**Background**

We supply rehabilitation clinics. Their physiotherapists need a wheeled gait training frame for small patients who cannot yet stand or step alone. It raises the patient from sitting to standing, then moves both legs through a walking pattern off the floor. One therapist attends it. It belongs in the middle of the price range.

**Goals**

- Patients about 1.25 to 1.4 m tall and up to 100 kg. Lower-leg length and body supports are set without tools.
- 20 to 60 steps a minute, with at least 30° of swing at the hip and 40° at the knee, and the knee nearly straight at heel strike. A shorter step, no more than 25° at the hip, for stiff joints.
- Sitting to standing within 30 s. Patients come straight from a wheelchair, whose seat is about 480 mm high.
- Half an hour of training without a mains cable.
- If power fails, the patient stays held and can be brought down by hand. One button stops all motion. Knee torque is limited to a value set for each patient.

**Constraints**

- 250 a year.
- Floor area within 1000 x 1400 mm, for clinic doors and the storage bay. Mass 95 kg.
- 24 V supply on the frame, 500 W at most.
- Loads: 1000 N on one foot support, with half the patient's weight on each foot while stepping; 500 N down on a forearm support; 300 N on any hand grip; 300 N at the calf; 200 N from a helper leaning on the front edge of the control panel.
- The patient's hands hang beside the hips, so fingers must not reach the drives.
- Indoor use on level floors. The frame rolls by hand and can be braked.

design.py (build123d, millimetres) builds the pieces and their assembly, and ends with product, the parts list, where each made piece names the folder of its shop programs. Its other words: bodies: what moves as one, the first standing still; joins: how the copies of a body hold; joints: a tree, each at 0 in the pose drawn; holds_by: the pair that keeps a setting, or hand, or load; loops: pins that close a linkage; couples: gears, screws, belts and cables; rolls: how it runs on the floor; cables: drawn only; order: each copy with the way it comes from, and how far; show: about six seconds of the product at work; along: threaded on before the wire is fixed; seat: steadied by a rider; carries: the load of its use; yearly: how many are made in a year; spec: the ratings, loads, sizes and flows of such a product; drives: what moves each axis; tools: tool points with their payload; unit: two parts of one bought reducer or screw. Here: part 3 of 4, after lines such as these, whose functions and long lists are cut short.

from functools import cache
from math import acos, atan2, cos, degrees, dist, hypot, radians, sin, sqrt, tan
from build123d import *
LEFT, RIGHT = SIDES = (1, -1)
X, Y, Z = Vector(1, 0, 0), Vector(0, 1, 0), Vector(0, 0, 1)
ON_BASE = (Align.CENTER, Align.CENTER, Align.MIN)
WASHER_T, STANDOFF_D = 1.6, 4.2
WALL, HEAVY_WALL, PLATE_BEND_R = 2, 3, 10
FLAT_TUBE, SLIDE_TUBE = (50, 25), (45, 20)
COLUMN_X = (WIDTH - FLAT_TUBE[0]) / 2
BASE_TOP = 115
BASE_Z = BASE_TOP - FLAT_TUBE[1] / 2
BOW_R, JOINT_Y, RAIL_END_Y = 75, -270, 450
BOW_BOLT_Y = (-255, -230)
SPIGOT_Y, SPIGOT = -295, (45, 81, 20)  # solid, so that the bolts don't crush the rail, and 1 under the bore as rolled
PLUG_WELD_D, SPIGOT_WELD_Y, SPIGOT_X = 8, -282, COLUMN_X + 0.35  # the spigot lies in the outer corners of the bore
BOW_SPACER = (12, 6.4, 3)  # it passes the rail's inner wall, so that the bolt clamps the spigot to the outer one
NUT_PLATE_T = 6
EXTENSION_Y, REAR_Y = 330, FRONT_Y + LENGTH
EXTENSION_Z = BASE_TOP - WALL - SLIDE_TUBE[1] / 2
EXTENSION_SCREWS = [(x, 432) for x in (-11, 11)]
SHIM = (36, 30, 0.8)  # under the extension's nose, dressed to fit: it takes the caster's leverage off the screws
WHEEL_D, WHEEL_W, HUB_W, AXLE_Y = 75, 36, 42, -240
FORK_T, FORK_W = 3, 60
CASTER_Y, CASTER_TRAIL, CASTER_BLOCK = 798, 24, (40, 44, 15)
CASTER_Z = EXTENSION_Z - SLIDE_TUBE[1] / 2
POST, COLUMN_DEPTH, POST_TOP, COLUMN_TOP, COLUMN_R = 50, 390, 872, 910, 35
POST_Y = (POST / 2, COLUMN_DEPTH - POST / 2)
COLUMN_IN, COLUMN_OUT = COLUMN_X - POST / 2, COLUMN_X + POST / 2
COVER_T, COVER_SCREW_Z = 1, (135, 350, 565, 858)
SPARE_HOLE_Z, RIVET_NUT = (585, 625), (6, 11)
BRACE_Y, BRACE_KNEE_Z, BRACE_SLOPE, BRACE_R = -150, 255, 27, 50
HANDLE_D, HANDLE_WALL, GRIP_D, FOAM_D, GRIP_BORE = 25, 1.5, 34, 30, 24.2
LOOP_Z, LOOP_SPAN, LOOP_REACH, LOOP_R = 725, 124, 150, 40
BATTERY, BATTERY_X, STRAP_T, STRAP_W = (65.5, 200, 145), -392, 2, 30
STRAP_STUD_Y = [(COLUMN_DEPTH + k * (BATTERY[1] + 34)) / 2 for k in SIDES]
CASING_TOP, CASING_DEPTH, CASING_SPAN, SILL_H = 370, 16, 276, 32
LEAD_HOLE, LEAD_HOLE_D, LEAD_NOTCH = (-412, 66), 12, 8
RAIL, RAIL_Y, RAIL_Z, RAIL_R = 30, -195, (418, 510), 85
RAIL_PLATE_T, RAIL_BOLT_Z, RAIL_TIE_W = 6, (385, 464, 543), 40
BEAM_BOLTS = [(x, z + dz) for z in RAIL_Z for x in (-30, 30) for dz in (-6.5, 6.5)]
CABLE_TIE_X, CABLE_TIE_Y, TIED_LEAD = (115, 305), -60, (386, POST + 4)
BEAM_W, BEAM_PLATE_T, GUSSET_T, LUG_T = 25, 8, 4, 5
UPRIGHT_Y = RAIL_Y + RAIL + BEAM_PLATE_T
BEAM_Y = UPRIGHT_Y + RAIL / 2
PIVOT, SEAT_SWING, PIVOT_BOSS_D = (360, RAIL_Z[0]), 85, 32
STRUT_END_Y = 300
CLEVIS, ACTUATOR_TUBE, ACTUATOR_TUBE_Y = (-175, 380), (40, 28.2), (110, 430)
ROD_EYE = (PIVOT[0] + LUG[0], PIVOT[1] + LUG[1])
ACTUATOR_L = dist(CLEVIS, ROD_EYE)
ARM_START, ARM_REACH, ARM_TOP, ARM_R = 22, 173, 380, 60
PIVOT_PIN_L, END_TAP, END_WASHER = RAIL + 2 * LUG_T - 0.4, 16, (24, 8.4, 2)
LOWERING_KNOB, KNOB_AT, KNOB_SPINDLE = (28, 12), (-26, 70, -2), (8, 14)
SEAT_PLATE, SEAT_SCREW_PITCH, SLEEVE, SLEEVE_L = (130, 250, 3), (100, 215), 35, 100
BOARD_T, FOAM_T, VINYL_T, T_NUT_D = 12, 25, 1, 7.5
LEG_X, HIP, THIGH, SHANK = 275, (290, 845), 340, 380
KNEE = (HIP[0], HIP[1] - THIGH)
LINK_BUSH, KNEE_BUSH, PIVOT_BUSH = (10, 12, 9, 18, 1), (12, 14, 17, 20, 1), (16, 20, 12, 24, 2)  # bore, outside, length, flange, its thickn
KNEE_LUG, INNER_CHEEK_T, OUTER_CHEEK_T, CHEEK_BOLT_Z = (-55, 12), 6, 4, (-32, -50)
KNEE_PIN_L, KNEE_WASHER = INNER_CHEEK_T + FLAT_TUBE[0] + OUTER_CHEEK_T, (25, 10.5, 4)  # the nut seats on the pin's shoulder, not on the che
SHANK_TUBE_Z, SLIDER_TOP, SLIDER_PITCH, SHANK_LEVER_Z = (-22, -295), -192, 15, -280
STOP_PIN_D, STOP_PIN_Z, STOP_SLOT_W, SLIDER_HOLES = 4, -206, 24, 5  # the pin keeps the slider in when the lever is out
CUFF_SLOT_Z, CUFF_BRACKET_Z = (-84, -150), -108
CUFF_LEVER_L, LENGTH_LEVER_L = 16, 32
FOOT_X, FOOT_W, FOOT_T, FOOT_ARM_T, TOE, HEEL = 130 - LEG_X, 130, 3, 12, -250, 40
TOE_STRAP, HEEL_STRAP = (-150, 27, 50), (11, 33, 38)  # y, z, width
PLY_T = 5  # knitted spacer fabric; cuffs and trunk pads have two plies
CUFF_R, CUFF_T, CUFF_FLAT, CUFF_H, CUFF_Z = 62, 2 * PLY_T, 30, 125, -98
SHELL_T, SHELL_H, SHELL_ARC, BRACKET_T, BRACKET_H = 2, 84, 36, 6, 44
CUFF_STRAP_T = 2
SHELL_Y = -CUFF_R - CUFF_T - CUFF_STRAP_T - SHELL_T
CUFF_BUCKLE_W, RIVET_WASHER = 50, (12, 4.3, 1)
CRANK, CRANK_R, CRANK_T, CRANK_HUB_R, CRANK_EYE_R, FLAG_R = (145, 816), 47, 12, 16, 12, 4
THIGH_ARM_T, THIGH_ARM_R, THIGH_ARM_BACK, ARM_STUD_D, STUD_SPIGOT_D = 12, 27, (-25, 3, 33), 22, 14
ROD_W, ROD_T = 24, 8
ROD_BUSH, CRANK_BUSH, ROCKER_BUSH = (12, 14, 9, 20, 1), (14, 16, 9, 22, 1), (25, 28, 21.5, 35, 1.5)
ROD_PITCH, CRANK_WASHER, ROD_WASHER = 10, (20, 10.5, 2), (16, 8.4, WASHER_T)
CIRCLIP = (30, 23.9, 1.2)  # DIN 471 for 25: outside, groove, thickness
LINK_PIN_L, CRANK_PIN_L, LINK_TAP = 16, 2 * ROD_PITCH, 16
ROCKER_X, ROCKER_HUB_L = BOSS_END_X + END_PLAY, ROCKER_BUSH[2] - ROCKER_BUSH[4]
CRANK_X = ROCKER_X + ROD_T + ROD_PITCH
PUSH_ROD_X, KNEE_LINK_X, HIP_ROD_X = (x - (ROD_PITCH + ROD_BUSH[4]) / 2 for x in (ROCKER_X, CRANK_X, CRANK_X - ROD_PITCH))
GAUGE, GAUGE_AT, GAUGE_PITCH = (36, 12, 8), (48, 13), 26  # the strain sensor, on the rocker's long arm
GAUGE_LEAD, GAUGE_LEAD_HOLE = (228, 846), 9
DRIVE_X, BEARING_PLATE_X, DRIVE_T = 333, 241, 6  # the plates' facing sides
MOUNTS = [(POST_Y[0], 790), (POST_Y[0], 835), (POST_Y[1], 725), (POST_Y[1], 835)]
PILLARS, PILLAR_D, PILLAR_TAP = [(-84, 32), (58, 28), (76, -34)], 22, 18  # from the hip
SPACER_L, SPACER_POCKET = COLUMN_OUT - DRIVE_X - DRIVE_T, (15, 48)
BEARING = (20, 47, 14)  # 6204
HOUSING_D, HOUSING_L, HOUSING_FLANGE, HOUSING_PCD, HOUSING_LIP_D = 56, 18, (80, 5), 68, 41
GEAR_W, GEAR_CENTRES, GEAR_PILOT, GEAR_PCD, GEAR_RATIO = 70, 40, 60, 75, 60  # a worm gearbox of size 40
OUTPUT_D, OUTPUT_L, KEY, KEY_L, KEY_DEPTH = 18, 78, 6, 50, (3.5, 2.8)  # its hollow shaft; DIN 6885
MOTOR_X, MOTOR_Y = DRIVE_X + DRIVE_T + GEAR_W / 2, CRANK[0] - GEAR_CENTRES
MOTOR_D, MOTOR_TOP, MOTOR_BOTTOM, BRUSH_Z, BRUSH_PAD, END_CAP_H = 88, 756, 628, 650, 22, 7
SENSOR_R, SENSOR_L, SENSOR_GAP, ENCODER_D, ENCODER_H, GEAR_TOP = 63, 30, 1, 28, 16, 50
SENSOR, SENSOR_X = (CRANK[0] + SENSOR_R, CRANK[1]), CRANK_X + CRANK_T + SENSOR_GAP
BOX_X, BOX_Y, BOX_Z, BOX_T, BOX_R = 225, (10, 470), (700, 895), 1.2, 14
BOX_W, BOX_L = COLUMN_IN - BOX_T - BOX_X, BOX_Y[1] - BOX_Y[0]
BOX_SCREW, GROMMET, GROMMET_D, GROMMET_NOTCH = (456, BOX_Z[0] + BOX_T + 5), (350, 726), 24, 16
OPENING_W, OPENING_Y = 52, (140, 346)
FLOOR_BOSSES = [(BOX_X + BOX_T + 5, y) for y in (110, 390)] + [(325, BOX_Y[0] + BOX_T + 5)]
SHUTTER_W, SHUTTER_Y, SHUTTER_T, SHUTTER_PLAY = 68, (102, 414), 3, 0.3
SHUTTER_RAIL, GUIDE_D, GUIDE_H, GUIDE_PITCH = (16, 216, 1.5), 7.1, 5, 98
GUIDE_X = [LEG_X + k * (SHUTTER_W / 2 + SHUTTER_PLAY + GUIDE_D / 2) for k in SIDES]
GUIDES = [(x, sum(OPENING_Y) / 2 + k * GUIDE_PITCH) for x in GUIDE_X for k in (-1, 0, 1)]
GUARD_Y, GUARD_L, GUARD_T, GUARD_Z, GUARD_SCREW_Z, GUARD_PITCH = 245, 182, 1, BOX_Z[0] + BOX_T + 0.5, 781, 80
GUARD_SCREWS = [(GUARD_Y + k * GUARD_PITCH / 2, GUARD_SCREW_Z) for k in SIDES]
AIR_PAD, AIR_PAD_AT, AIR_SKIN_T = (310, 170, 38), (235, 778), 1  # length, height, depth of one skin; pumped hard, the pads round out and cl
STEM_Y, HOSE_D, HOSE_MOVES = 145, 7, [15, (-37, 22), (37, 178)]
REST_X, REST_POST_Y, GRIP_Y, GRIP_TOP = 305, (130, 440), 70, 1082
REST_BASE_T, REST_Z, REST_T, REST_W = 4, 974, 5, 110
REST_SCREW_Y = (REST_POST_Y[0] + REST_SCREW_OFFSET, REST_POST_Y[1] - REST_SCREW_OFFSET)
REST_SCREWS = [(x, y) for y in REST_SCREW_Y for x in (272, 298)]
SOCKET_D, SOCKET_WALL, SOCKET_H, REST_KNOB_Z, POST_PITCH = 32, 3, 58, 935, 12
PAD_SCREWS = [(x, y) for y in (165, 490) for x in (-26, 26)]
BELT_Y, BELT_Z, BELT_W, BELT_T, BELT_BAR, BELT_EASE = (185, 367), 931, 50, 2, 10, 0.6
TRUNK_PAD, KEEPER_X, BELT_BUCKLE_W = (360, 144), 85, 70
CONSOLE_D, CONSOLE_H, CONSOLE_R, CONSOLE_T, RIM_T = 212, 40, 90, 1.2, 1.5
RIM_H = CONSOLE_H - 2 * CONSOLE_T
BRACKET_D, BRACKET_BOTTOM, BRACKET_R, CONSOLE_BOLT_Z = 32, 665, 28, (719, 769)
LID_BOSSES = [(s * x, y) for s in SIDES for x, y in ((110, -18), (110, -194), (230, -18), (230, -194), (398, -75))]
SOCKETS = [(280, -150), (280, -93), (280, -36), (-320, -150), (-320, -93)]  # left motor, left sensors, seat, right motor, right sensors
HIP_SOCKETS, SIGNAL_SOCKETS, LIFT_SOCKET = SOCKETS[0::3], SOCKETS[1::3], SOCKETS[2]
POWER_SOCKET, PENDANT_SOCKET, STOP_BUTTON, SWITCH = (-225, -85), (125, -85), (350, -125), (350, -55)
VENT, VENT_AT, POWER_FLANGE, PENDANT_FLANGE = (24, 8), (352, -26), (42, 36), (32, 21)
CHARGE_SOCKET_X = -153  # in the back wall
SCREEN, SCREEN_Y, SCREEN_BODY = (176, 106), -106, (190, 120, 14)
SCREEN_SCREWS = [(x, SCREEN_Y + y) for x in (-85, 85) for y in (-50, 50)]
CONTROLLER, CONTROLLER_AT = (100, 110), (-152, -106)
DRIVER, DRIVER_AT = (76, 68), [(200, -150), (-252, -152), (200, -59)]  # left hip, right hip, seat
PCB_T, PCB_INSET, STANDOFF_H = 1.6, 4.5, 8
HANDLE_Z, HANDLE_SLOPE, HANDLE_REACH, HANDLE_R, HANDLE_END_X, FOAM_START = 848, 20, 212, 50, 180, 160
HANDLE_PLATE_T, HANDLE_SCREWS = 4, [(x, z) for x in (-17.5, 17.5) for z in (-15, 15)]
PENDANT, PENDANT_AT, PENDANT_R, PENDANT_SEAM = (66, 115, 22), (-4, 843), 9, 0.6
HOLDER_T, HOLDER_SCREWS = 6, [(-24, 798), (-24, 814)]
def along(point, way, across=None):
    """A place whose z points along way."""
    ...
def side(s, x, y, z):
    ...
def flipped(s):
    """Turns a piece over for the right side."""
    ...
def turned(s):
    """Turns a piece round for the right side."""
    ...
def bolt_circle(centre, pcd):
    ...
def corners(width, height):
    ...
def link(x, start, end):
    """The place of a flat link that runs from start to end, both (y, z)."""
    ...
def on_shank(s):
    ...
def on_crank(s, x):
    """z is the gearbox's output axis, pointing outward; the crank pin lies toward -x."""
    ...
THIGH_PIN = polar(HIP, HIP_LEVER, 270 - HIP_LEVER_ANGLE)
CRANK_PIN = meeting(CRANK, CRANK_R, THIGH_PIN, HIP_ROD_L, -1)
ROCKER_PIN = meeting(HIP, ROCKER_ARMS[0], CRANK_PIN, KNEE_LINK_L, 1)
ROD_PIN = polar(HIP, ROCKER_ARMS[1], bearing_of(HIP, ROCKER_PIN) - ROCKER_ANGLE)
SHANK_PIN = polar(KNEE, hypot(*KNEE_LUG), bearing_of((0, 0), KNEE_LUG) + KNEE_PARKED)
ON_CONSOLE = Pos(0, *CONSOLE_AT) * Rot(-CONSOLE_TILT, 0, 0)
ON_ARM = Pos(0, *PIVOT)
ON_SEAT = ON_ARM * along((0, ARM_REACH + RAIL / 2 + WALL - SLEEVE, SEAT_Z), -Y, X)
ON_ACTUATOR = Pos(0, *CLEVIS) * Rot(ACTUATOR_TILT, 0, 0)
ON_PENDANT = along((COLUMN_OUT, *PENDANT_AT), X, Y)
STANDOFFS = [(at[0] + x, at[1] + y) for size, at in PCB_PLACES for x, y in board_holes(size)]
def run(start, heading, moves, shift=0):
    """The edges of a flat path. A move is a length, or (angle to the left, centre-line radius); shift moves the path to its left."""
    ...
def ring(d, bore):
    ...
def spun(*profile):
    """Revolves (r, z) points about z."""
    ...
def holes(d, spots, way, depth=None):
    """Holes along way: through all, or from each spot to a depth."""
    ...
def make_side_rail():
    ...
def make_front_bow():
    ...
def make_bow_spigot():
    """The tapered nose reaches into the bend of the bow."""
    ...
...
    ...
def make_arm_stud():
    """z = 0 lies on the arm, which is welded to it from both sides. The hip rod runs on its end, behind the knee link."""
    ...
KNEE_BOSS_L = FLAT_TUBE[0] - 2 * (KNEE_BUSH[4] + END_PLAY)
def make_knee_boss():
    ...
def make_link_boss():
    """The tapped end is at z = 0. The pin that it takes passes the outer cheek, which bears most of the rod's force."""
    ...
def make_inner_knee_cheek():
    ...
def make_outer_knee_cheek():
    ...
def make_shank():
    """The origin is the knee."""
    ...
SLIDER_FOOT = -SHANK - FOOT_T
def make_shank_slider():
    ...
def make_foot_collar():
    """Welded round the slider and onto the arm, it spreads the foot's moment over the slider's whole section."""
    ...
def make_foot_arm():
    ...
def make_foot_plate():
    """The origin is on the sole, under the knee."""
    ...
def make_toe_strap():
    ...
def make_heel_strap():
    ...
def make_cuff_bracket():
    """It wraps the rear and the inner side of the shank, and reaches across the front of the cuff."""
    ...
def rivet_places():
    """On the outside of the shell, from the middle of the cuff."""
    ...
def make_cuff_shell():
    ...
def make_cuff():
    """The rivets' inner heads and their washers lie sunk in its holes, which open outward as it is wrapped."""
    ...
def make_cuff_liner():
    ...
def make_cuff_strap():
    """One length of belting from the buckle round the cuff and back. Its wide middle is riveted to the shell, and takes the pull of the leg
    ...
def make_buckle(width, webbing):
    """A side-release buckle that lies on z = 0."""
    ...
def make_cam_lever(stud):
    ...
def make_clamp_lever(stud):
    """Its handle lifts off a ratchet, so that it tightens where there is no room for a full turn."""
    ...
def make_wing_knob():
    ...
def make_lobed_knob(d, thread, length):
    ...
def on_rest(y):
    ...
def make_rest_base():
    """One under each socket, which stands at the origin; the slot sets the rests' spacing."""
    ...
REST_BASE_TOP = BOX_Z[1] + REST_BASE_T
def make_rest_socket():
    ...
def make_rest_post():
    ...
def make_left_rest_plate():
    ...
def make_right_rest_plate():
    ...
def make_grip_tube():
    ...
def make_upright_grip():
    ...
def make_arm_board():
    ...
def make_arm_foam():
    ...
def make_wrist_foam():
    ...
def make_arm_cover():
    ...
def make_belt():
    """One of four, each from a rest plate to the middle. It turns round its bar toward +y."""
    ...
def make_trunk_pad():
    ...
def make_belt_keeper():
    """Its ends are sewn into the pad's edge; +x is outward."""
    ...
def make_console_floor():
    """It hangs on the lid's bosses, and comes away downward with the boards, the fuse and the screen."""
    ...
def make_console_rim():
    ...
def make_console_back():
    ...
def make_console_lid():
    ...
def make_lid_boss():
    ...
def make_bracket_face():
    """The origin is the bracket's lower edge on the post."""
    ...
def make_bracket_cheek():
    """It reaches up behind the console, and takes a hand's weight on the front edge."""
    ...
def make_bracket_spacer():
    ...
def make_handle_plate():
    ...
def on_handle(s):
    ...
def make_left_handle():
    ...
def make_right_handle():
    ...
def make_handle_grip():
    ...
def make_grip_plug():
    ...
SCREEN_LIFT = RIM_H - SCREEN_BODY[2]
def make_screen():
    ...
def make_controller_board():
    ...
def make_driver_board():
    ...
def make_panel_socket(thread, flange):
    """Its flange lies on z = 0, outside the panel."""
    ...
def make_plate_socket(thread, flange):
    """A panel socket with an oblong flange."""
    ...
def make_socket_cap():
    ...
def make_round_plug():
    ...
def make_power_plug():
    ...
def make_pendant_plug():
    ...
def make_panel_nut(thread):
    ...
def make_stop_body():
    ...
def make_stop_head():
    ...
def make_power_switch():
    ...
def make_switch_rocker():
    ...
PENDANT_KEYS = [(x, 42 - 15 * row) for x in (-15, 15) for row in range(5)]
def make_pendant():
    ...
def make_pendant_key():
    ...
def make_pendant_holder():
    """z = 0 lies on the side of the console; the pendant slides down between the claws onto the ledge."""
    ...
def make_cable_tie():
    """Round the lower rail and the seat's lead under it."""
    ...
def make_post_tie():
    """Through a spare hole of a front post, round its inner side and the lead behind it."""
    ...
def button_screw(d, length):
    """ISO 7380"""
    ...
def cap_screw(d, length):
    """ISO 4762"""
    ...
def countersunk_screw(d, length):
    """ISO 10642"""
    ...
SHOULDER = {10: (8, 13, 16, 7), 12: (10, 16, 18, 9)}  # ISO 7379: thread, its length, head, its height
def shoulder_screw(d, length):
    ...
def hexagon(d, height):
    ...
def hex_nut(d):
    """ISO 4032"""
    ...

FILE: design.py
@cache
def dome_nut(d):
    """DIN 1587"""
    r = {6: 4.75, 8: 6.15, 10: 7.6}[d]
    with BuildPart() as nut:
        hexagon(d, 0.8 * d)
        spun((0, 0), (r, 0), (r, 2 * d, r - 0.1), (0, 2 * d))
        holes(d, [(0, 0, 0)], Z, {6: 8, 8: 11, 10: 13}[d])
    return nut.part


@cache
def lock_nut(d):
    """ISO 7040"""
    with BuildPart() as nut:
        hexagon(d, 0.85 * d)
        Cylinder(0.7 * d, 1.15 * d, align=ON_BASE)
        holes(d, [(0, 0, 0)], Z)
    return nut.part


@cache
def make_weld_nut():
    """DIN 929 M6"""
    with BuildPart() as nut:
        with BuildSketch():
            RegularPolygon(5.5, 6, major_radius=False)
        extrude(amount=5)
        holes(6, [(0, 0, 0)], Z)
    return nut.part


@cache
def make_rivet_nut():
    """M4, flush; drawn without its thin head and the bulb that setting raises behind the wall"""
    with BuildPart() as nut:
        extrude(ring(RIVET_NUT[0], 4), -RIVET_NUT[1])
    return nut.part


@cache
def bush(bore, d, length, flange, flange_t):
    """A flanged bush: the flange stands on z = 0."""
    with BuildPart() as part:
        spun((bore / 2, flange_t), (flange / 2, flange_t), (flange / 2, 0), (d / 2, 0), (d / 2, flange_t - length), (bore / 2, flange_t - length))
    return part.part


@cache
def make_circlip():
    with BuildPart() as clip:
        extrude(ring(*CIRCLIP[:2]), CIRCLIP[2])
        Box(CIRCLIP[0], 3, CIRCLIP[2], align=(Align.MIN, Align.CENTER, Align.MIN), mode=Mode.SUBTRACT)
    return clip.part


@cache
def make_t_nut():
    with BuildPart() as nut:
        spun((3, 0.5), (9, 0.5), (9, 0), (T_NUT_D / 2, 0), (T_NUT_D / 2, -10), (3, -10))
    return nut.part


@cache
def make_rivet():
    grip = SHELL_T + CUFF_STRAP_T + RIVET_WASHER[2]
    with BuildPart() as rivet:
        head = [(0, 2.4), (1.5, 2.1), (2.7, 1.25), (3.5, 0), (2, 0)]
        spun(*head, *[(r, -grip - z) for r, z in head[::-1]])
    return rivet.part


@cache
def make_stud(d, length):
    with BuildPart() as stud:
        Cylinder(d / 2, length, align=ON_BASE)
    return stud.part


def hip_bearing_places():
    """The open faces of the four housings: left outer, left inner, right outer, right inner."""
    return [along((s * x, *HIP), s * way * X, Y) for s in SIDES for x, way in ((DRIVE_X - HOUSING_FLANGE[1], 1), (BEARING_PLATE_X + HOUSING_FLANGE[1], -1))]


def on_gauge(s):
    return link(s * GAUGE_X, HIP, ROCKER_PIN) * Pos(0, *GAUGE_AT)


def on_cuff(s):
    return on_shank(s) * Pos(s * FOOT_X, 0, CUFF_Z)


def sole(s):
    """Where a foot bears on its plate."""
    return (on_shank(s) * side(s, FOOT_X, -60, -SHANK)).position


def on_pad(s):
    return side(s, REST_X, REST_POST_Y[0], REST_Z + REST_T)


def on_hose(s):
    return side(s, SEAM_X, STEM_Y, AIR_PAD_AT[1] - AIR_PAD[1] / 2 + 10) * turned(s)


def under_console(x, y):
    return ON_CONSOLE * along((x, y, 0), -Z, X)


def in_console(x, y, z):
    return ON_CONSOLE * Pos(x, y, z)


def on_driver(at):
    return in_console(*at, STANDOFF_H) * turned(LEFT if at[0] > 0 else RIGHT)


SEAM_X = BOX_X - AIR_PAD[2]
REST_KNOB_L = 40
REST_KNOB_X = REST_X + sqrt((HANDLE_D / 2 - WALL)**2 - 3**2) - REST_KNOB_L  # the tip passes a hole of the post and presses on its far wall
HOSE_END = run((0, 0), -90, HOSE_MOVES)[-1] @ 1
# The rocker's two pins: where, the x of the face that they stand on, and their way
ROCKER_PINS = [(ROCKER_PIN, ROCKER_X + ROD_T, 1), (ROD_PIN, ROCKER_X, -1)]
# The bushes of hip rod, knee link and push rod on those pins and on the arm's stud: where, the rod's x, and the way of the flange
ROD_BUSHES = [(THIGH_PIN, HIP_ROD_X, -1), (ROCKER_PIN, KNEE_LINK_X, 1), (ROD_PIN, PUSH_ROD_X, 1)]
ON_ROCKER_PINS = [along((s * x, *at), s * way * X) for s in SIDES for at, x, way in ROCKER_PINS]
ON_CRANK_PINS = [along((s * CRANK_X, *CRANK_PIN), -s * X) for s in SIDES]
SHOULDER_X, GAUGE_X, SHUTTER_Z = MOTOR_X - OUTPUT_L / 2, ROCKER_X + ROD_T + GAUGE[2] / 2, BOX_Z[0] + BOX_T + SHUTTER_T / 2
SEAT_FIXINGS = [ON_SEAT * Pos(x, y, SEAT_PLATE[2]) for x, y in corners(*SEAT_SCREW_PITCH)]
PAD_FIXINGS = [on_pad(s) * Pos(x, on_rest(y), 0) for s in SIDES for x, y in PAD_SCREWS]
BELT_FACES = [Pos(0, BELT_Y[0], BELT_Z), Pos(0, BELT_Y[1], BELT_Z) * turned(RIGHT)]
KNEE_IN, KNEE_OUT, LUG_X, SHANK_FACE = FLAT_TUBE[0] / 2 + INNER_CHEEK_T, FLAT_TUBE[0] / 2 + OUTER_CHEEK_T, (RAIL + LUG_T) / 2, FLAT_TUBE[1] / 2
ON_CHARGE_SOCKET = ON_CONSOLE * along((CHARGE_SOCKET_X, 0, CONSOLE_H / 2), Y, X)


if __name__ == "__main__":
    assembly = Compound(children=[
        *[side(s, COLUMN_X, JOINT_Y, BASE_Z) * flipped(s) * make_side_rail() for s in SIDES],  # Side rail
        Pos(0, JOINT_Y, BASE_Z) * make_front_bow(),  # Front bow-1
        *[side(s, SPIGOT_X, SPIGOT_Y, BASE_Z) * make_bow_spigot() for s in SIDES],  # Bow spigot
        *[along((s * COLUMN_OUT, y, BASE_Z), s * X) * button_screw(6, 55) for s in SIDES for y in BOW_BOLT_Y],  # Bow bolt
        *[along((s * (SPIGOT_X - SPIGOT[0] / 2), y, BASE_Z), -s * X) * make_ring(*BOW_SPACER) for s in SIDES for y in BOW_BOLT_Y],  # Bow spacer
        *[along((s * (SPIGOT_X - SPIGOT[0] / 2 - BOW_SPACER[2]), y, BASE_Z), -s * X) * dome_nut(6) for s in SIDES for y in BOW_BOLT_Y],  # Bow nut
        *[side(s, COLUMN_X, EXTENSION_Y, EXTENSION_Z) * make_rear_extension() for s in SIDES],  # Rear extension
        *[side(s, COLUMN_X + x, y, BASE_TOP) * button_screw(5, 10) for s in SIDES for x, y in EXTENSION_SCREWS],  # Extension screw
        *[side(s, COLUMN_X, EXTENSION_SCREWS[0][1], BASE_TOP - 2 * WALL - NUT_PLATE_T) * make_extension_nut_plate() for s in SIDES],  # Extension nut plate
        *[side(s, COLUMN_X, EXTENSION_Y + SHIM[1] / 2 + 2, CASTER_Z - SHIM[2]) * make_extension_shim() for s in SIDES],  # Extension shim
        *[side(s, COLUMN_X, CASTER_Y, CASTER_Z + WALL + CASTER_BLOCK[2] / 2) * make_caster_block() for s in SIDES],  # Caster block
        *[side(s, COLUMN_X + k * (HUB_W + FORK_T) / 2, AXLE_Y, WHEEL_D / 2) * make_wheel_cheek() for s in SIDES for k in SIDES],  # Wheel cheek
        *[along((s * COLUMN_X, AXLE_Y, WHEEL_D / 2), X) * make_tyre(WHEEL_W) for s in SIDES],  # Front tyre
        *[along((s * COLUMN_X, AXLE_Y, WHEEL_D / 2), X) * make_wheel_hub(WHEEL_W) for s in SIDES],  # Front hub
        *[along((s * COLUMN_X, AXLE_Y, WHEEL_D / 2), X) * make_axle_sleeve() for s in SIDES],  # Axle sleeve
        *[along((s * (COLUMN_X + HUB_W / 2 + FORK_T), AXLE_Y, WHEEL_D / 2), s * X) * button_screw(8, 60) for s in SIDES],  # Axle bolt
        *[along((s * (COLUMN_X - HUB_W / 2 - FORK_T), AXLE_Y, WHEEL_D / 2), -s * X) * lock_nut(8) for s in SIDES],  # Axle nut
        *[side(s, COLUMN_X, CASTER_Y, CASTER_Z) * make_caster_stem() for s in SIDES],  # Caster stem
        *[side(s, COLUMN_X, CASTER_Y, CASTER_Z) * make_caster_fork() for s in SIDES],  # Caster fork
        *[side(s, COLUMN_X, CASTER_Y, CASTER_Z) * along(CASTER_AXLE, X) * make_tyre(CASTER_W) for s in SIDES],  # Caster tyre
        *[side(s, COLUMN_X, CASTER_Y, CASTER_Z) * along(CASTER_AXLE, X) * make_wheel_hub(CASTER_W) for s in SIDES],  # Caster hub
        *[side(s, COLUMN_X, CASTER_Y, CASTER_Z) * along(CASTER_AXLE, X) * make_caster_axle() for s in SIDES],  # Caster axle

        *[side(s, COLUMN_X, POST_Y[0], BASE_TOP) * turned(s) * make_front_post() for s in SIDES],  # Front post
        *[side(s, COLUMN_X, POST_Y[1], BASE_TOP) * turned(s) * make_rear_post() for s in SIDES],  # Rear post
        *[along((s * COLUMN_X, 0, z), Y) * make_post_sleeve() for s in SIDES for z in RAIL_BOLT_Z + CONSOLE_BOLT_Z],  # Post sleeve
        *[along((s * COLUMN_X, WALL, HANDLE_Z), Y, X) * make_handle_nut_plate() for s in SIDES],  # Handle nut plate
        *[side(s, COLUMN_X, BRACE_Y, BASE_TOP) * make_brace() for s in SIDES],  # Brace
        *[side(s, COLUMN_X, COLUMN_DEPTH, LOOP_Z) * make_loop_handle() for s in SIDES],  # Loop handle
        *[side(s, COLUMN_X, 0, POST_TOP) * make_column_cap() for s in SIDES],  # Column cap
        *[side(s, COLUMN_IN + WALL / 2, 0, POST_TOP) * make_cap_cheek() for s in SIDES],  # Cap cheek
        *[side(s, COLUMN_OUT + COVER_T / 2, 0, BASE_TOP) * make_column_cover() for s in SIDES],  # Column cover
        *[along((s * COLUMN_OUT, y, z), s * X) * make_rivet_nut() for s in SIDES for y in POST_Y for z in COVER_SCREW_Z],  # Cover nut
        *[along((s * (COLUMN_OUT + COVER_T), y, z), s * X) * button_screw(4, 12) for s in SIDES for y in POST_Y for z in COVER_SCREW_Z],  # Cover screw
        Pos(-COLUMN_IN, COLUMN_DEPTH / 2, BASE_TOP) * make_battery_casing(),  # Battery casing-1
        Pos(CASING_DEPTH + COVER_T - COLUMN_IN, COLUMN_DEPTH / 2, BASE_TOP) * make_casing_sill(),  # Casing sill-1
        *[along((-COLUMN_IN, y, z), X) * make_rivet_nut() for y in POST_Y for z in COVER_SCREW_Z[:2]],  # Casing nut
        *[along((COVER_T - COLUMN_IN, y, z), X) * button_screw(4, 12) for y in POST_Y for z in COVER_SCREW_Z[:2]],  # Casing screw
        Pos(BATTERY_X, COLUMN_DEPTH / 2, BASE_TOP) * make_battery(),  # Battery-1
        Pos(-COLUMN_X, COLUMN_DEPTH / 2, BASE_TOP) * make_battery_strap(),  # Battery strap-1
        *[Pos(-COLUMN_X, y, BASE_TOP) * make_stud(5, 10) for y in STRAP_STUD_Y],  # Strap stud
        *[Pos(-COLUMN_X, y, BASE_TOP + STRAP_T) * hex_nut(5) for y in STRAP_STUD_Y],  # Strap nut
        Pos(*LEAD_HOLE, CASING_TOP) * make_grommet(LEAD_HOLE_D, COVER_T),  # Lead grommet-1
        *[side(s, COLUMN_X, 0, SPARE_HOLE_Z[0]) * flipped(-s) * make_post_tie() for s in SIDES],  # Post tie

        *[Pos(0, -RAIL_PLATE_T, z) * make_front_rail() for z in RAIL_Z],  # Front rail
        *[side(s, COLUMN_X, 0, RAIL_Z[0]) * make_rail_plate() for s in SIDES],  # Rail plate
        Pos(0, RAIL_Y, RAIL_Z[0] + RAIL / 2) * make_rail_tie(),  # Rail tie-1
        *[along((s * COLUMN_X, -RAIL_PLATE_T, z), -Y) * button_screw(8, 65) for s in SIDES for z in RAIL_BOLT_Z],  # Rail bolt
        *[along((s * COLUMN_X, POST, z), Y) * dome_nut(8) for s in SIDES for z in RAIL_BOLT_Z],  # Rail nut
        *[at * make_cable_tie() for at in [along((x, RAIL_Y, RAIL_Z[0]), X, Y) for x in CABLE_TIE_X] + [along((COLUMN_X, CABLE_TIE_Y, RAIL_Z[0]), -Y, X)]],  # Cable tie
        Pos(0, RAIL_Y + RAIL / 2, RAIL_Z[0]) * make_beam_plate(),  # Beam plate-1
        *[along((x, RAIL_Y - RAIL / 2, z), -Y) * button_screw(6, 45) for x, z in BEAM_BOLTS],  # Beam bolt
        *[along((x, UPRIGHT_Y - RAIL / 2, z), Y, X) * dome_nut(6) for x, z in BEAM_BOLTS],  # Beam nut
        Pos(0, UPRIGHT_Y, RAIL_Z[0] - RAIL / 2) * make_beam_upright(),  # Beam upright-1
        Pos(0, UPRIGHT_Y, RAIL_Z[1] + RAIL / 2) * make_tube_plug(RAIL, RAIL, HEAVY_WALL),  # Upright plug-1
        Pos(0, BEAM_Y, RAIL_Z[0]) * make_seat_beam(),  # Seat beam-1
        ON_STRUT * make_seat_strut(),  # Seat strut-1
        *[side(s, (BEAM_W + GUSSET_T) / 2, STRUT_END_Y, RAIL_Z[0]) * make_beam_gusset() for s in SIDES],  # Beam gusset
        *[side(s, LUG_X, *CLEVIS) * make_clevis_tab() for s in SIDES],  # Clevis tab
        along((0, *PIVOT), X) * make_pivot_boss(),  # Pivot boss-1
        *[along((s * PIVOT_BOSS_L / 2, *PIVOT), s * X) * bush(*PIVOT_BUSH) for s in SIDES],  # Pivot bush

        ON_ARM * make_seat_arm(),  # Seat arm-1
        *[ON_ARM * side(s, LUG_X, 0, 0) * make_seat_lug() for s in SIDES],  # Seat lug
        ON_ARM * Pos(0, ARM_REACH, ARM_TOP) * make_tube_plug(RAIL, RAIL, HEAVY_WALL),  # Arm plug-1
        along((0, *PIVOT), X) * make_pivot_pin(),  # Pivot pin-1
        *[along((s * (RAIL / 2 + LUG_T), *PIVOT), s * X) * make_ring(*END_WASHER) for s in SIDES],  # Pivot washer
        *[along((s * (RAIL / 2 + LUG_T + END_WASHER[2]), *PIVOT), s * X) * button_screw(8, 16) for s in SIDES],  # Pivot screw
        *[along((RAIL / 2 + LUG_T, *at), X) * shoulder_screw(10, 40) for at in (CLEVIS, ROD_EYE)],  # Clevis pin
        *[along((-RAIL / 2 - LUG_T, *at), -X) * lock_nut(8) for at in (CLEVIS, ROD_EYE)],  # Clevis nut
        ON_ACTUATOR * make_actuator_case(),  # Actuator case-1
        ON_ACTUATOR * along(KNOB_AT, -X) * make_lowering_knob(),  # Lowering knob-1
        ON_ACTUATOR * make_actuator_tube(),  # Actuator tube-1
        ON_ACTUATOR * Pos(0, ACTUATOR_L, 0) * make_actuator_rod(),  # Actuator rod-1
        ON_SEAT * make_seat_plate(),  # Seat plate-1
        ON_SEAT * Pos(0, 0, -SLEEVE / 2) * make_seat_sleeve(),  # Seat sleeve-1
        ON_SEAT * Pos(0, 0, HEAVY_WALL + WALL - SLEEVE) * make_slide_nut(),  # Slide nut-1
        ON_SEAT * along((0, 0, -SLEEVE), -Z) * make_lobed_knob(56, 8, 16),  # Seat knob-1
        ON_SEAT * Pos(0, 0, SEAT_PLATE[2]) * make_seat_board(),  # Seat board-1
        ON_SEAT * Pos(0, 0, SEAT_PLATE[2] + BOARD_T) * make_seat_foam(),  # Seat foam-1
        ON_SEAT * Pos(0, 0, SEAT_PLATE[2]) * make_seat_cover(),  # Seat cover-1
        *[at * Pos(0, 0, BOARD_T) * make_t_nut() for at in SEAT_FIXINGS + PAD_FIXINGS],  # T-nut
        *[at * along((0, 0, -SEAT_PLATE[2]), -Z) * button_screw(6, 12) for at in SEAT_FIXINGS],  # Cushion screw
        *[at * along((0, 0, -REST_T), -Z) * button_screw(6, 16) for at in PAD_FIXINGS],  # Pad screw

        side(LEFT, DRIVE_X, *HIP) * make_left_drive_plate(),  # Left drive plate-1
        side(RIGHT, DRIVE_X, *HIP) * make_right_drive_plate(),  # Right drive plate-1
        *[side(s, BEARING_PLATE_X - DRIVE_T / 2, *HIP) * make_bearing_plate() for s in SIDES],  # Bearing plate
        *[at * make_bearing_housing() for at in hip_bearing_places()],  # Bearing housing
        *[at * along((*p, 0), -Z) * button_screw(6, 12) for at in hip_bearing_places() for p in bolt_circle((0, 0), HOUSING_PCD)],  # Housing screw
        *[at * make_ring(BEARING[1], 29.2, BEARING[2]) for at in hip_bearing_places()],  # Bearing outer ring
        *[at * make_ring(28.6, BEARING[0], BEARING[2]) for at in hip_bearing_places()],  # Bearing inner ring
        *[along((s * HIP_MIDDLE_X, *HIP), X) * make_hip_shaft() for s in SIDES],  # Hip shaft
        *[along((s * HIP_MIDDLE_X, HIP[0] + y, HIP[1] + z), X) * make_pillar() for s in SIDES for y, z in PILLARS],  # Pillar
        *[along((s * (DRIVE_X + DRIVE_T), HIP[0] + y, HIP[1] + z), s * X) * cap_screw(8, 20) for s in SIDES for y, z in PILLARS],  # Outer pillar screw
        *[along((s * (BEARING_PLATE_X - DRIVE_T), HIP[0] + y, HIP[1] + z), -s * X) * button_screw(8, 20) for s in SIDES for y, z in PILLARS],  # Inner pillar screw
        *[along((s * (COLUMN_OUT - SPACER_L / 2), *at), s * X) * make_drive_spacer() for s in SIDES for at in MOUNTS],  # Drive spacer
        *[along((s * (COLUMN_OUT - SPACER_POCKET[1]), *at), s * X) * cap_screw(8, 55) for s in SIDES for at in MOUNTS],  # Drive bolt
        *[along((s * DRIVE_X, *at), -s * X) * lock_nut(8) for s in SIDES for at in MOUNTS],  # Drive nut
        *[side(s, DRIVE_X + DRIVE_T, GUARD_Y, GUARD_Z) * turned(s) * make_crank_guard() for s in SIDES],  # Crank guard
        *[along((s * (DRIVE_X + DRIVE_T + GUARD_T), *at), s * X) * button_screw(4, 8) for s in SIDES for at in GUARD_SCREWS],  # Guard screw
        *[along((s * (DRIVE_X + DRIVE_T), *GAUGE_LEAD), s * X) * make_grommet(GAUGE_LEAD_HOLE, DRIVE_T) for s in SIDES],  # Plate grommet
        *[side(s, MOTOR_X, *CRANK) * make_gear_case() for s in SIDES],  # Gear case
        *[along((s * DRIVE_X, *at), -s * X) * countersunk_screw(6, 16) for s in SIDES for at in bolt_circle(CRANK, GEAR_PCD)],  # Gearbox screw
        *[on_crank(s, MOTOR_X) * make_worm_wheel() for s in SIDES],  # Worm wheel
        *[side(s, MOTOR_X, MOTOR_Y, MOTOR_TOP) * make_motor_can() for s in SIDES],  # Motor can
        *[side(s, MOTOR_X, MOTOR_Y, MOTOR_TOP) * make_armature() for s in SIDES],  # Armature
        *[along((s * MOTOR_X + k * (MOTOR_D / 2 + 1), MOTOR_Y, BRUSH_Z), k * X) * make_brush_cap() for s in SIDES for k in SIDES],  # Brush cap
        *[side(s, MOTOR_X, MOTOR_Y, CRANK[1] + GEAR_TOP) * make_encoder() for s in SIDES],  # Encoder
        *[along((s * SENSOR_X, *SENSOR), s * X) * make_home_sensor() for s in SIDES],  # Home sensor

        *[along((s * (DRIVE_X + DRIVE_T), *SENSOR), s * X) * make_panel_nut(8) for s in SIDES],  # Sensor nut
        *[on_crank(s, CRANK_X + CRANK_T / 2) * Rot(0 if s == LEFT else 180, 0, 0) * make_crank() for s in SIDES],  # Crank
        *[on_crank(s, SHOULDER_X) * make_crank_shaft() for s in SIDES],  # Crank shaft
        *[on_crank(s, SHOULDER_X) * Pos(KEY_FLOOR, 0, sum(KEY_Z) / 2) * make_key() for s in SIDES],  # Key
        *[on_crank(s, SHOULDER_X + OUTPUT_L) * make_ring(*END_WASHER) for s in SIDES],  # Shaft washer
        *[on_crank(s, SHOULDER_X + OUTPUT_L + END_WASHER[2]) * button_screw(8, 16) for s in SIDES],  # Shaft screw
        *[at * pin_sleeve(10, CRANK_BUSH[0], CRANK_PIN_L) for at in ON_CRANK_PINS],  # Crank pin
        *[at * Pos(0, 0, CRANK_PIN_L) * make_ring(*CRANK_WASHER) for at in ON_CRANK_PINS],  # Crank washer
        *[at * Pos(0, 0, CRANK_PIN_L + CRANK_WASHER[2]) * button_screw(10, 35) for at in ON_CRANK_PINS],  # Crank screw
        *[along((s * (x + ROD_T / 2), *CRANK_PIN), s * X) * bush(*CRANK_BUSH) for s in SIDES for x in (HIP_ROD_X, KNEE_LINK_X)],  # Crank bush
        *[link(s * HIP_ROD_X, CRANK_PIN, THIGH_PIN) * make_hip_rod() for s in SIDES],  # Hip rod
        *[link(s * PUSH_ROD_X, ROD_PIN, SHANK_PIN) * make_push_rod() for s in SIDES],  # Push rod
        *[link(s * KNEE_LINK_X, CRANK_PIN, ROCKER_PIN) * make_knee_link() for s in SIDES],  # Knee link
        *[along((s * (x + way * ROD_T / 2), *at), s * way * X) * bush(*ROD_BUSH) for s in SIDES for at, x, way in ROD_BUSHES],  # Rod bush
        *[link(s * (ROCKER_X + ROD_T / 2), HIP, ROCKER_PIN) * make_knee_rocker() for s in SIDES],  # Knee rocker
        *[along((s * (ROCKER_X + ROCKER_HUB_L / 2), *HIP), X) * make_rocker_hub() for s in SIDES],  # Rocker hub
        *[along((s * (ROCKER_X + ROCKER_HUB_L), *HIP), s * X) * bush(*ROCKER_BUSH) for s in SIDES],  # Rocker bush
        *[along((s * (HIP_MIDDLE_X + GROOVE_Z), *HIP), s * X) * make_circlip() for s in SIDES],  # Circlip
        *[at * pin_sleeve(8, ROD_BUSH[0], ROD_PITCH) for at in ON_ROCKER_PINS],  # Rocker pin
        *[at * Pos(0, 0, ROD_PITCH) * make_ring(*ROD_WASHER) for at in ON_ROCKER_PINS],  # Rocker washer
        *[at * Pos(0, 0, ROD_PITCH + WASHER_T) * button_screw(8, 20) for at in ON_ROCKER_PINS],  # Rocker screw
        *[on_gauge(s) * make_strain_sensor() for s in SIDES],  # Strain sensor
        *[on_gauge(s) * along((s * GAUGE[2] / 2, k * GAUGE_PITCH / 2, 0), s * X) * button_screw(4, 16) for s in SIDES for k in SIDES],  # Gauge screw
        *[along((s * (LEG_X + KNEE_OUT), *SHANK_PIN), s * X) * shoulder_screw(10, LINK_PIN_L) for s in SIDES],  # Link pin
        *[along((s * (PUSH_ROD_X + ROD_T / 2), *SHANK_PIN), s * X) * bush(*LINK_BUSH) for s in SIDES],  # Link bush

        side(LEFT, BOX_X + BOX_W, BOX_Y[0], BOX_Z[0] + BOX_T) * make_left_box_band(),  # Left box band-1
        side(RIGHT, BOX_X + BOX_W, BOX_Y[0], BOX_Z[0] + BOX_T) * make_right_box_band(),  # Right box band-1
        *[side(s, BOX_X + BOX_W, BOX_Y[0], BOX_Z[1] - BOX_T / 2) * flipped(s) * make_box_lid() for s in SIDES],  # Box lid
        *[side(s, BOX_X + BOX_W, BOX_Y[0], BOX_Z[0] + BOX_T / 2) * flipped(s) * make_box_floor() for s in SIDES],  # Box floor
        *[side(s, LEG_X, HIP[0], SHUTTER_Z) * flipped(s) * make_shutter() for s in SIDES],  # Shutter
        *[side(s, *at, BOX_Z[0]) * make_ring(GUIDE_D, 4, GUIDE_H) for s in SIDES for at in GUIDES],  # Guide post
        *[side(s, x, sum(OPENING_Y) / 2, BOX_Z[0] + GUIDE_H) * make_shutter_rail() for s in SIDES for x in GUIDE_X],  # Shutter rail
        *[side(s, *at, BOX_Z[0] + GUIDE_H + SHUTTER_RAIL[2]) * button_screw(4, 6) for s in SIDES for at in GUIDES],  # Guide screw
        *[along((s * x, y, BOX_Z[0] + BOX_T), -Z) * make_lid_boss() for s in SIDES for x, y in FLOOR_BOSSES],  # Floor boss
        *[along((s * x, y, BOX_Z[0]), -Z) * button_screw(4, 8) for s in SIDES for x, y in FLOOR_BOSSES],  # Floor screw
        *[side(s, COLUMN_IN - BOX_T / 2, BOX_Y[1], BOX_Z[0]) * make_box_side() for s in SIDES],  # Box side
        *[along((s * (BOX_X + BOX_W), *BOX_SCREW), s * X) * make_lid_boss() for s in SIDES],  # Box boss
        *[along((s * COLUMN_IN, *BOX_SCREW), s * X) * button_screw(4, 8) for s in SIDES],  # Box screw
        *[along((s * GROMMET[0], BOX_Y[0], GROMMET[1]), -Y, -Z) * make_grommet(GROMMET_D, BOX_T) for s in SIDES],  # Grommet
        *[along((s * SEAM_X, *AIR_PAD_AT), X, Y) * make_left_air_pad_skin() for s in SIDES],  # Left air pad skin
        *[along((s * SEAM_X, *AIR_PAD_AT), -X, -Y) * make_right_air_pad_skin() for s in SIDES],  # Right air pad skin
        *[on_hose(s) * make_hose() for s in SIDES],  # Hose
        *[on_hose(s) * Pos(HOSE_END.X, 0, HOSE_END.Y) * make_bulb() for s in SIDES],  # Bulb

        *[side(s, LEG_X, *HIP) * make_thigh() for s in SIDES],  # Thigh
        *[along((s * HIP_MIDDLE_X, *HIP), s * X) * make_hip_boss() for s in SIDES],  # Hip boss
        *[side(s, LEG_X, *HIP) * make_thigh_arm() for s in SIDES],  # Thigh arm
        *[along((s * (LEG_X + THIGH_ARM_T / 2), *THIGH_PIN), s * X) * make_arm_stud() for s in SIDES],  # Arm stud
        *[along((s * (LEG_X + KNEE_OUT - LINK_PIN_L), *SHANK_PIN), s * X) * make_link_boss() for s in SIDES],  # Link boss
        *[along((s * LEG_X, *KNEE), X) * make_knee_boss() for s in SIDES],  # Knee boss
        *[along((s * LEG_X + k * KNEE_BOSS_L / 2, *KNEE), k * X) * bush(*KNEE_BUSH) for s in SIDES for k in SIDES],  # Knee bush
        *[on_shank(s) * along((-s * KNEE_IN, 0, 0), -s * X) * shoulder_screw(12, KNEE_PIN_L) for s in SIDES],  # Knee pin
        *[on_shank(s) * along((s * KNEE_OUT, 0, 0), s * X) * make_ring(*KNEE_WASHER) for s in SIDES],  # Knee washer
        *[on_shank(s) * along((s * (KNEE_OUT + KNEE_WASHER[2]), 0, 0), s * X) * dome_nut(10) for s in SIDES],  # Knee nut
        *[on_shank(s) * side(s, INNER_CHEEK_T / 2 - KNEE_IN, 0, 0) * make_inner_knee_cheek() for s in SIDES],  # Inner knee cheek
        *[on_shank(s) * side(s, KNEE_OUT - OUTER_CHEEK_T / 2, 0, 0) * make_outer_knee_cheek() for s in SIDES],  # Outer knee cheek
        *[on_shank(s) * along((-s * KNEE_IN, 0, z), -s * X) * button_screw(6, 65) for s in SIDES for z in CHEEK_BOLT_Z],  # Cheek bolt
        *[on_shank(s) * along((s * KNEE_OUT, 0, z), s * X) * dome_nut(6) for s in SIDES for z in CHEEK_BOLT_Z],  # Cheek nut
        *[on_shank(s) * make_shank() for s in SIDES],  # Shank
        *[on_shank(s) * Pos(0, 0, SLIDER_FOOT) * make_shank_slider() for s in SIDES],  # Shank slider
        *[on_shank(s) * along((0, -SHANK_FACE, STOP_PIN_Z), Y) * make_ring(STOP_PIN_D, 2.4, FLAT_TUBE[1]) for s in SIDES],  # Stop pin
        *[on_shank(s) * along((0, SHANK_FACE, SHANK_LEVER_Z), Y, -X) * make_cam_lever(LENGTH_LEVER_L) for s in SIDES],  # Length lever
        *[on_shank(s) * along((0, -SHANK_FACE, SHANK_LEVER_Z), -Y) * make_weld_nut() for s in SIDES],  # Lever nut
        *[on_shank(s) * along((0, SHANK_FACE + BRACKET_T, CUFF_BRACKET_Z), Y, -X) * make_cam_lever(CUFF_LEVER_L) for s in SIDES],  # Cuff lever
        *[on_shank(s) * along((0, SHANK_FACE - WALL, CUFF_BRACKET_Z), -Y, X) * make_shank_nut_plate() for s in SIDES],  # Shank nut plate
        *[on_shank(s) * along((0, SHANK_FACE - WALL - NUT_PLATE_T, CUFF_BRACKET_Z), -Y) * make_ring(20, 8, FLAT_TUBE[1] - 2 * WALL - NUT_PLATE_T) for s in SIDES],  # Nut pad
        *[on_shank(s) * Pos(0, 0, SLIDER_FOOT) * make_foot_collar() for s in SIDES],  # Foot collar
        *[on_shank(s) * Pos(0, 0, SLIDER_FOOT - FOOT_ARM_T / 2) * flipped(s) * make_foot_arm() for s in SIDES],  # Foot arm
        *[on_shank(s) * side(s, FOOT_X, 0, -SHANK) * make_foot_plate() for s in SIDES],  # Foot plate
        *[on_shank(s) * side(s, FOOT_X, TOE_STRAP[0], TOE_STRAP[1] - SHANK) * turned(s) * make_toe_strap() for s in SIDES],  # Toe strap
        *[on_shank(s) * along((s * FOOT_X, HEEL_STRAP[0], HEEL_STRAP[1] - SHANK), Y, s * X) * make_heel_strap() for s in SIDES],  # Heel strap
        *[on_shank(s) * Pos(0, 0, CUFF_BRACKET_Z) * flipped(s) * make_cuff_bracket() for s in SIDES],  # Cuff bracket
        *[on_cuff(s) * make_cuff_shell() for s in SIDES],  # Cuff shell
        *[on_shank(s) * along((s * FOOT_X, SHELL_Y + SHELL_T, CUFF_BRACKET_Z), -Y) * make_stud(6, 16) for s in SIDES],  # Shell stud
        *[on_shank(s) * along((s * FOOT_X, SHELL_Y - BRACKET_T, CUFF_BRACKET_Z), -Y, X) * make_wing_knob() for s in SIDES],  # Wing knob
        *[on_cuff(s) * make_cuff() for s in SIDES],  # Cuff
        *[on_cuff(s) * make_cuff_liner() for s in SIDES],  # Cuff liner
        *[on_cuff(s) * along(*at) * make_rivet() for s in SIDES for at in rivet_places()],  # Cuff rivet
        *[on_cuff(s) * along(spot - way * (SHELL_T + CUFF_STRAP_T), -way) * make_ring(*RIVET_WASHER) for s in SIDES for spot, way in rivet_places()],  # Rivet washer
        *[on_cuff(s) * make_cuff_strap() for s in SIDES],  # Cuff strap
        *[on_cuff(s) * along((0, CUFF_R + CUFF_T + CUFF_STRAP_T, 0), Y, X) * make_buckle(CUFF_BUCKLE_W, HEEL_STRAP[2]) for s in SIDES],  # Cuff buckle

        *[side(s, REST_X, y, BOX_Z[1] + REST_BASE_T / 2) * flipped(s) * Rot(over, 0, 0) * make_rest_base() for s in SIDES for y, over in zip(REST_POST_Y, (0, 180))],  # Rest base
        *[side(s, *at, REST_BASE_TOP) * make_ring(12, 6.4, WASHER_T) for s in SIDES for at in REST_SCREWS],  # Rest washer
        *[side(s, *at, REST_BASE_TOP + WASHER_T) * turned(LEFT if at[1] == REST_SCREW_Y[0] else RIGHT) * make_clamp_lever(16) for s in SIDES for at in REST_SCREWS],  # Rest lever
        *[side(s, REST_X, y, REST_BASE_TOP) * turned(s) * make_rest_socket() for s in SIDES for y in REST_POST_Y],  # Rest socket
        *[along((s * (REST_X - SOCKET_D / 2), y, REST_KNOB_Z), -s * X) * make_weld_nut() for s in SIDES for y in REST_POST_Y],  # Knob nut
        *[side(s, REST_X, y, REST_Z) * turned(s) * make_rest_post() for s in SIDES for y in REST_POST_Y],  # Rest post
        *[along((s * REST_KNOB_X, y, REST_KNOB_Z), -s * X) * make_lobed_knob(34, 6, REST_KNOB_L) for s in SIDES for y in REST_POST_Y],  # Rest knob
        side(LEFT, REST_X, REST_POST_Y[0], REST_Z) * make_left_rest_plate(),  # Left rest plate-1
        side(RIGHT, REST_X, REST_POST_Y[0], REST_Z) * make_right_rest_plate(),  # Right rest plate-1
        *[side(s, REST_X, GRIP_Y, REST_Z + REST_T) * make_grip_tube() for s in SIDES],  # Grip tube
        *[side(s, REST_X, GRIP_Y, REST_Z + REST_T) * make_upright_grip() for s in SIDES],  # Upright grip
        *[on_pad(s) * make_arm_board() for s in SIDES],  # Arm board
        *[on_pad(s) * Pos(0, 0, BOARD_T) * make_arm_foam() for s in SIDES],  # Arm foam
        *[on_pad(s) * Pos(0, 0, BOARD_T + FOAM_T) * make_wrist_foam() for s in SIDES],  # Wrist foam
        *[on_pad(s) * make_arm_cover() for s in SIDES],  # Arm cover
        *[at * flipped(k) * make_belt() for at in BELT_FACES for k in SIDES],  # Belt
        *[at * Pos(0, BELT_T / 2 + k * PLY_T, 0) * make_trunk_pad() for at in BELT_FACES for k in (0.5, 1.5)],  # Trunk pad
        *[at * Pos(k * KEEPER_X, BELT_T / 2, 0) * flipped(k) * make_belt_keeper() for at in BELT_FACES for k in SIDES],  # Belt keeper
        along((0, BELT_Y[1] + BELT_T / 2, BELT_Z), Y, X) * make_buckle(BELT_BUCKLE_W, BELT_W),  # Belt buckle-1

        ON_CONSOLE * make_console_floor(),  # Console floor-1
        in_console(0, 0, CONSOLE_T) * make_console_rim(),  # Console rim-1
        in_console(0, 0, CONSOLE_T) * make_console_back(),  # Console back-1
        in_console(0, 0, CONSOLE_T + RIM_H) * make_console_lid(),  # Console lid-1
        *[under_console(*at) * Pos(0, 0, -CONSOLE_T) * make_lid_boss() for at in LID_BOSSES],  # Lid boss
        *[under_console(*at) * button_screw(4, 8) for at in LID_BOSSES],  # Lid screw
        *[side(s, COLUMN_X, 0, BRACKET_BOTTOM) * make_bracket_face() for s in SIDES],  # Bracket face
        *[side(s, COLUMN_X + k * (POST - WALL) / 2, 0, BRACKET_BOTTOM) * make_bracket_cheek() for s in SIDES for k in SIDES],  # Bracket cheek
        *[along((s * COLUMN_X, 0, z), -Y) * make_bracket_spacer() for s in SIDES for z in CONSOLE_BOLT_Z],  # Bracket spacer
        *[along((s * COLUMN_X, -BRACKET_D, z), -Y) * button_screw(8, 90) for s in SIDES for z in CONSOLE_BOLT_Z],  # Console bolt
        *[along((s * COLUMN_X, POST, z), Y) * dome_nut(8) for s in SIDES for z in CONSOLE_BOLT_Z],  # Console nut
        *[side(s, COLUMN_X, 0, HANDLE_Z) * make_handle_plate() for s in SIDES],  # Handle plate
        *[along((s * COLUMN_X + x, -HANDLE_PLATE_T, HANDLE_Z + z), -Y) * button_screw(5, 12) for s in SIDES for x, z in HANDLE_SCREWS],  # Handle screw
        on_handle(LEFT) * make_left_handle(),  # Left handle-1
        on_handle(RIGHT) * make_right_handle(),  # Right handle-1
        *[on_handle(s) * make_handle_grip() for s in SIDES],  # Handle grip
        *[on_handle(s) * along((HANDLE_END_X - COLUMN_X, -HANDLE_REACH, 0), -X) * make_grip_plug() for s in SIDES],  # Grip plug
        in_console(0, SCREEN_Y, CONSOLE_T + RIM_H) * make_screen(),  # Touch screen-1
        *[in_console(*at, CONSOLE_T) * make_ring(6, 3.2, SCREEN_LIFT) for at in SCREEN_SCREWS],  # Screen spacer
        *[under_console(*at) * button_screw(3, 30) for at in SCREEN_SCREWS],  # Screen screw
        in_console(*CONTROLLER_AT, STANDOFF_H) * make_controller_board(),  # Controller board-1
        *[on_driver(at) * make_driver_board() for at in DRIVER_AT],  # Driver board
        *[in_console(*at, 0) * make_ring(STANDOFF_D, 3, STANDOFF_H) for at in STANDOFFS],  # Standoff
        *[in_console(*at, STANDOFF_H + PCB_T) * button_screw(3, 6) for at in STANDOFFS],  # Board screw
        *[under_console(*at) * make_panel_socket(16, 20) for at in HIP_SOCKETS],  # Hip socket
        *[under_console(*at) * make_round_plug() for at in HIP_SOCKETS],  # Hip plug
        *[under_console(*at) * make_panel_socket(16, 20) for at in SIGNAL_SOCKETS],  # Signal socket
        *[under_console(*at) * make_round_plug() for at in SIGNAL_SOCKETS],  # Signal plug
        under_console(*LIFT_SOCKET) * make_panel_socket(16, 20),  # Lift socket-1
        under_console(*LIFT_SOCKET) * make_round_plug(),  # Lift plug-1
        under_console(*PENDANT_SOCKET) * make_plate_socket(16, PENDANT_FLANGE),  # Pendant socket-1
        under_console(*PENDANT_SOCKET) * make_pendant_plug(),  # Pendant plug-1
        *[in_console(*at, CONSOLE_T) * make_panel_nut(16) for at in SOCKETS + [PENDANT_SOCKET]],  # Socket nut
        under_console(*POWER_SOCKET) * make_plate_socket(22, POWER_FLANGE),  # Power socket-1
        under_console(*POWER_SOCKET) * make_power_plug(),  # Power plug-1
        in_console(*POWER_SOCKET, CONSOLE_T) * make_panel_nut(22),  # Power socket nut-1
        ON_CHARGE_SOCKET * make_panel_socket(16, 20),  # Charge socket-1
        ON_CHARGE_SOCKET * make_socket_cap(),  # Charge cap-1
        ON_CHARGE_SOCKET * along((0, 0, -RIM_T), -Z) * make_panel_nut(16),  # Charge nut-1
        in_console(*STOP_BUTTON, CONSOLE_H) * make_stop_body(),  # Stop switch-1
        in_console(*STOP_BUTTON, CONSOLE_H) * make_stop_head(),  # Stop button-1
        ON_CONSOLE * along((*STOP_BUTTON, CONSOLE_T + RIM_H), -Z) * make_panel_nut(19),  # Stop nut-1
        in_console(*SWITCH, CONSOLE_H) * make_power_switch(),  # Power switch-1
        in_console(*SWITCH, CONSOLE_H) * make_switch_rocker(),  # Switch rocker-1
        ON_PENDANT * make_pendant_holder(),  # Pendant holder-1
        *[along((COLUMN_OUT, *at), X) * make_rivet_nut() for at in HOLDER_SCREWS],  # Holder nut
        *[along((COLUMN_OUT + HOLDER_T, *at), X) * countersunk_screw(4, 16) for at in HOLDER_SCREWS],  # Holder screw
        ON_PENDANT * Pos(0, 0, HOLDER_T) * make_pendant(),  # Pendant-1
        *[ON_PENDANT * Pos(*at, HOLDER_T + PENDANT[2]) * make_pendant_key() for at in PENDANT_KEYS],  # Pendant key
    ])


# What the product is made of

NAME = {LEFT: "left", RIGHT: "right"}
WHITE, BLACK = "white paint", "black plastic"


def made(material, finish, *names):
    return {name: {"folder": name.lower().replace(" ", "_"), "material": material, "finish": finish} for name in names}


def standard(size, *names, **more):
    bright = {"finish": "stainless steel"} if size.startswith("ISO7380") else {}
    return {name: {"bought": size, **bright, **more} for name in names}


def bought(what, material, finish, grams=None, **more):
    return {"bought": what, "material": material, "finish": finish, **({"grams": grams} if grams else {}), **more}


def thread(male, d, pitch, start, end):
    """Along z, or between two points."""
    start, end = [[0, 0, p] if isinstance(p, (int, float)) else list(p) for p in (start, end)]
    return {"male": male, "d": d, "pitch": pitch, "from": start, "to": end}


def shoulder(d, length, finish="blackened steel"):
    size, threaded = SHOULDER[d][:2]
    return bought(f"shoulder screw ISO 7379 {d} x {length}, M{size}, with locking patch", "alloy steel 42CrMo4", finish,
                  threads=[thread(True, size, {8: 1.25, 10: 1.5}[size], -length, -length - threaded)])


def bronze(size):
    return bought("flanged bush ISO 2795 {} x {} x {}".format(*size), "sintered bronze", "bronze")


def lined(size):
    return bought("flanged bush ISO 3547 {} x {} x {}, bronze with a PTFE lining, 140 MPa".format(*size), "phosphor bronze", "bronze")


def panel_nut(d):
    return bought(f"panel nut M{d} x 1", "brass C360", "chrome", threads=[thread(False, d, 1, 0, 3)])


def cam_lever(stud):
    return bought(f"cam lever M6 x {stud}", "zinc", "black paint", 45, threads=[thread(True, 6, 1, 0, -stud)])


def round_connector(name, pins, amps):
    """Each kind has its own number of pins, so that no plug fits another's socket."""
    what = f"keyed connector GX16, {pins} pins of {amps} A, socket and plug"
    return {f"{name} socket": bought(what, "zinc", "#c9b99a metal", 10, threads=[thread(True, 16, 1, 0, -9)]), f"{name} plug": bought(what, "zinc", "#c9b99a metal", 16)}


RIVET_NUT_M4 = bought("blind rivet nut M4, knurled, flush head", "mild steel S235", "zinc steel", threads=[thread(False, 4, 0.7, -4, -RIVET_NUT[1])])
WELD_NUT_M6 = bought("weld nut DIN 929 M6", "mild steel S235", WHITE, threads=[thread(False, 6, 1, 0, 5)])
WELD_STUD_M5 = bought("weld stud ISO 13918 M5 x 10", "mild steel S235", "copper", threads=[thread(True, 5, 0.8, 0.5, 10)])

GEARMOTOR = "worm gearbox 60:1, 40 centres, hollow shaft 18, 40 N m, with brushed motor 24 V 180 W 1800 rpm and encoder"
ACTUATOR = "linear actuator 24 V 5 A, 6 kN, stroke 150, self-locking lead screw, two limit switches, overload cut-out, potentiometer, lowering knob"
CHARGE_SOCKET = "keyed charging socket GX16, 3 pins of 7 A, with rubber cap"
LARGE_WASHER = bought("large washer ISO 7093 M8", "mild steel S235", "zinc steel")
WHEEL, CASTER = "ball-bearing wheel 75 x 36 with axle sleeve, 100 kg", "swivel caster 75 with brake, M12 stem, 100 kg"
POWER_PLUG, PENDANT_SET = "keyed power connector M22, socket and plug, 30 A", "hand pendant 5 V with ten membrane keys and coiled cord"
BULB = "inflation bulb with release valve and hose"
STOP, ROCKER = "latching stop button 19 mm, normally closed, 24 V 5 A", "snap-in rocker switch 30 x 22, 24 V 30 A"

PIECES = {
    **made("mild steel S235", WHITE, "Side rail", "Front bow", "Bow spigot", "Caster block", "Wheel cheek", "Front post", "Rear post", "Brace", "Loop handle", "Rail tie",
           "Beam upright", "Seat beam", "Seat strut", "Beam gusset", "Pivot boss", "Seat plate", "Seat sleeve", "Thigh", "Hip boss", "Knee boss",
           "Shank slider", "Foot collar", "Push rod", "Thigh arm", "Rest base", "Rest socket", "Rest post", "Grip tube", "Lid boss", "Bracket spacer",
           "Drive spacer", "Post sleeve", "Extension nut plate", "Handle nut plate"),
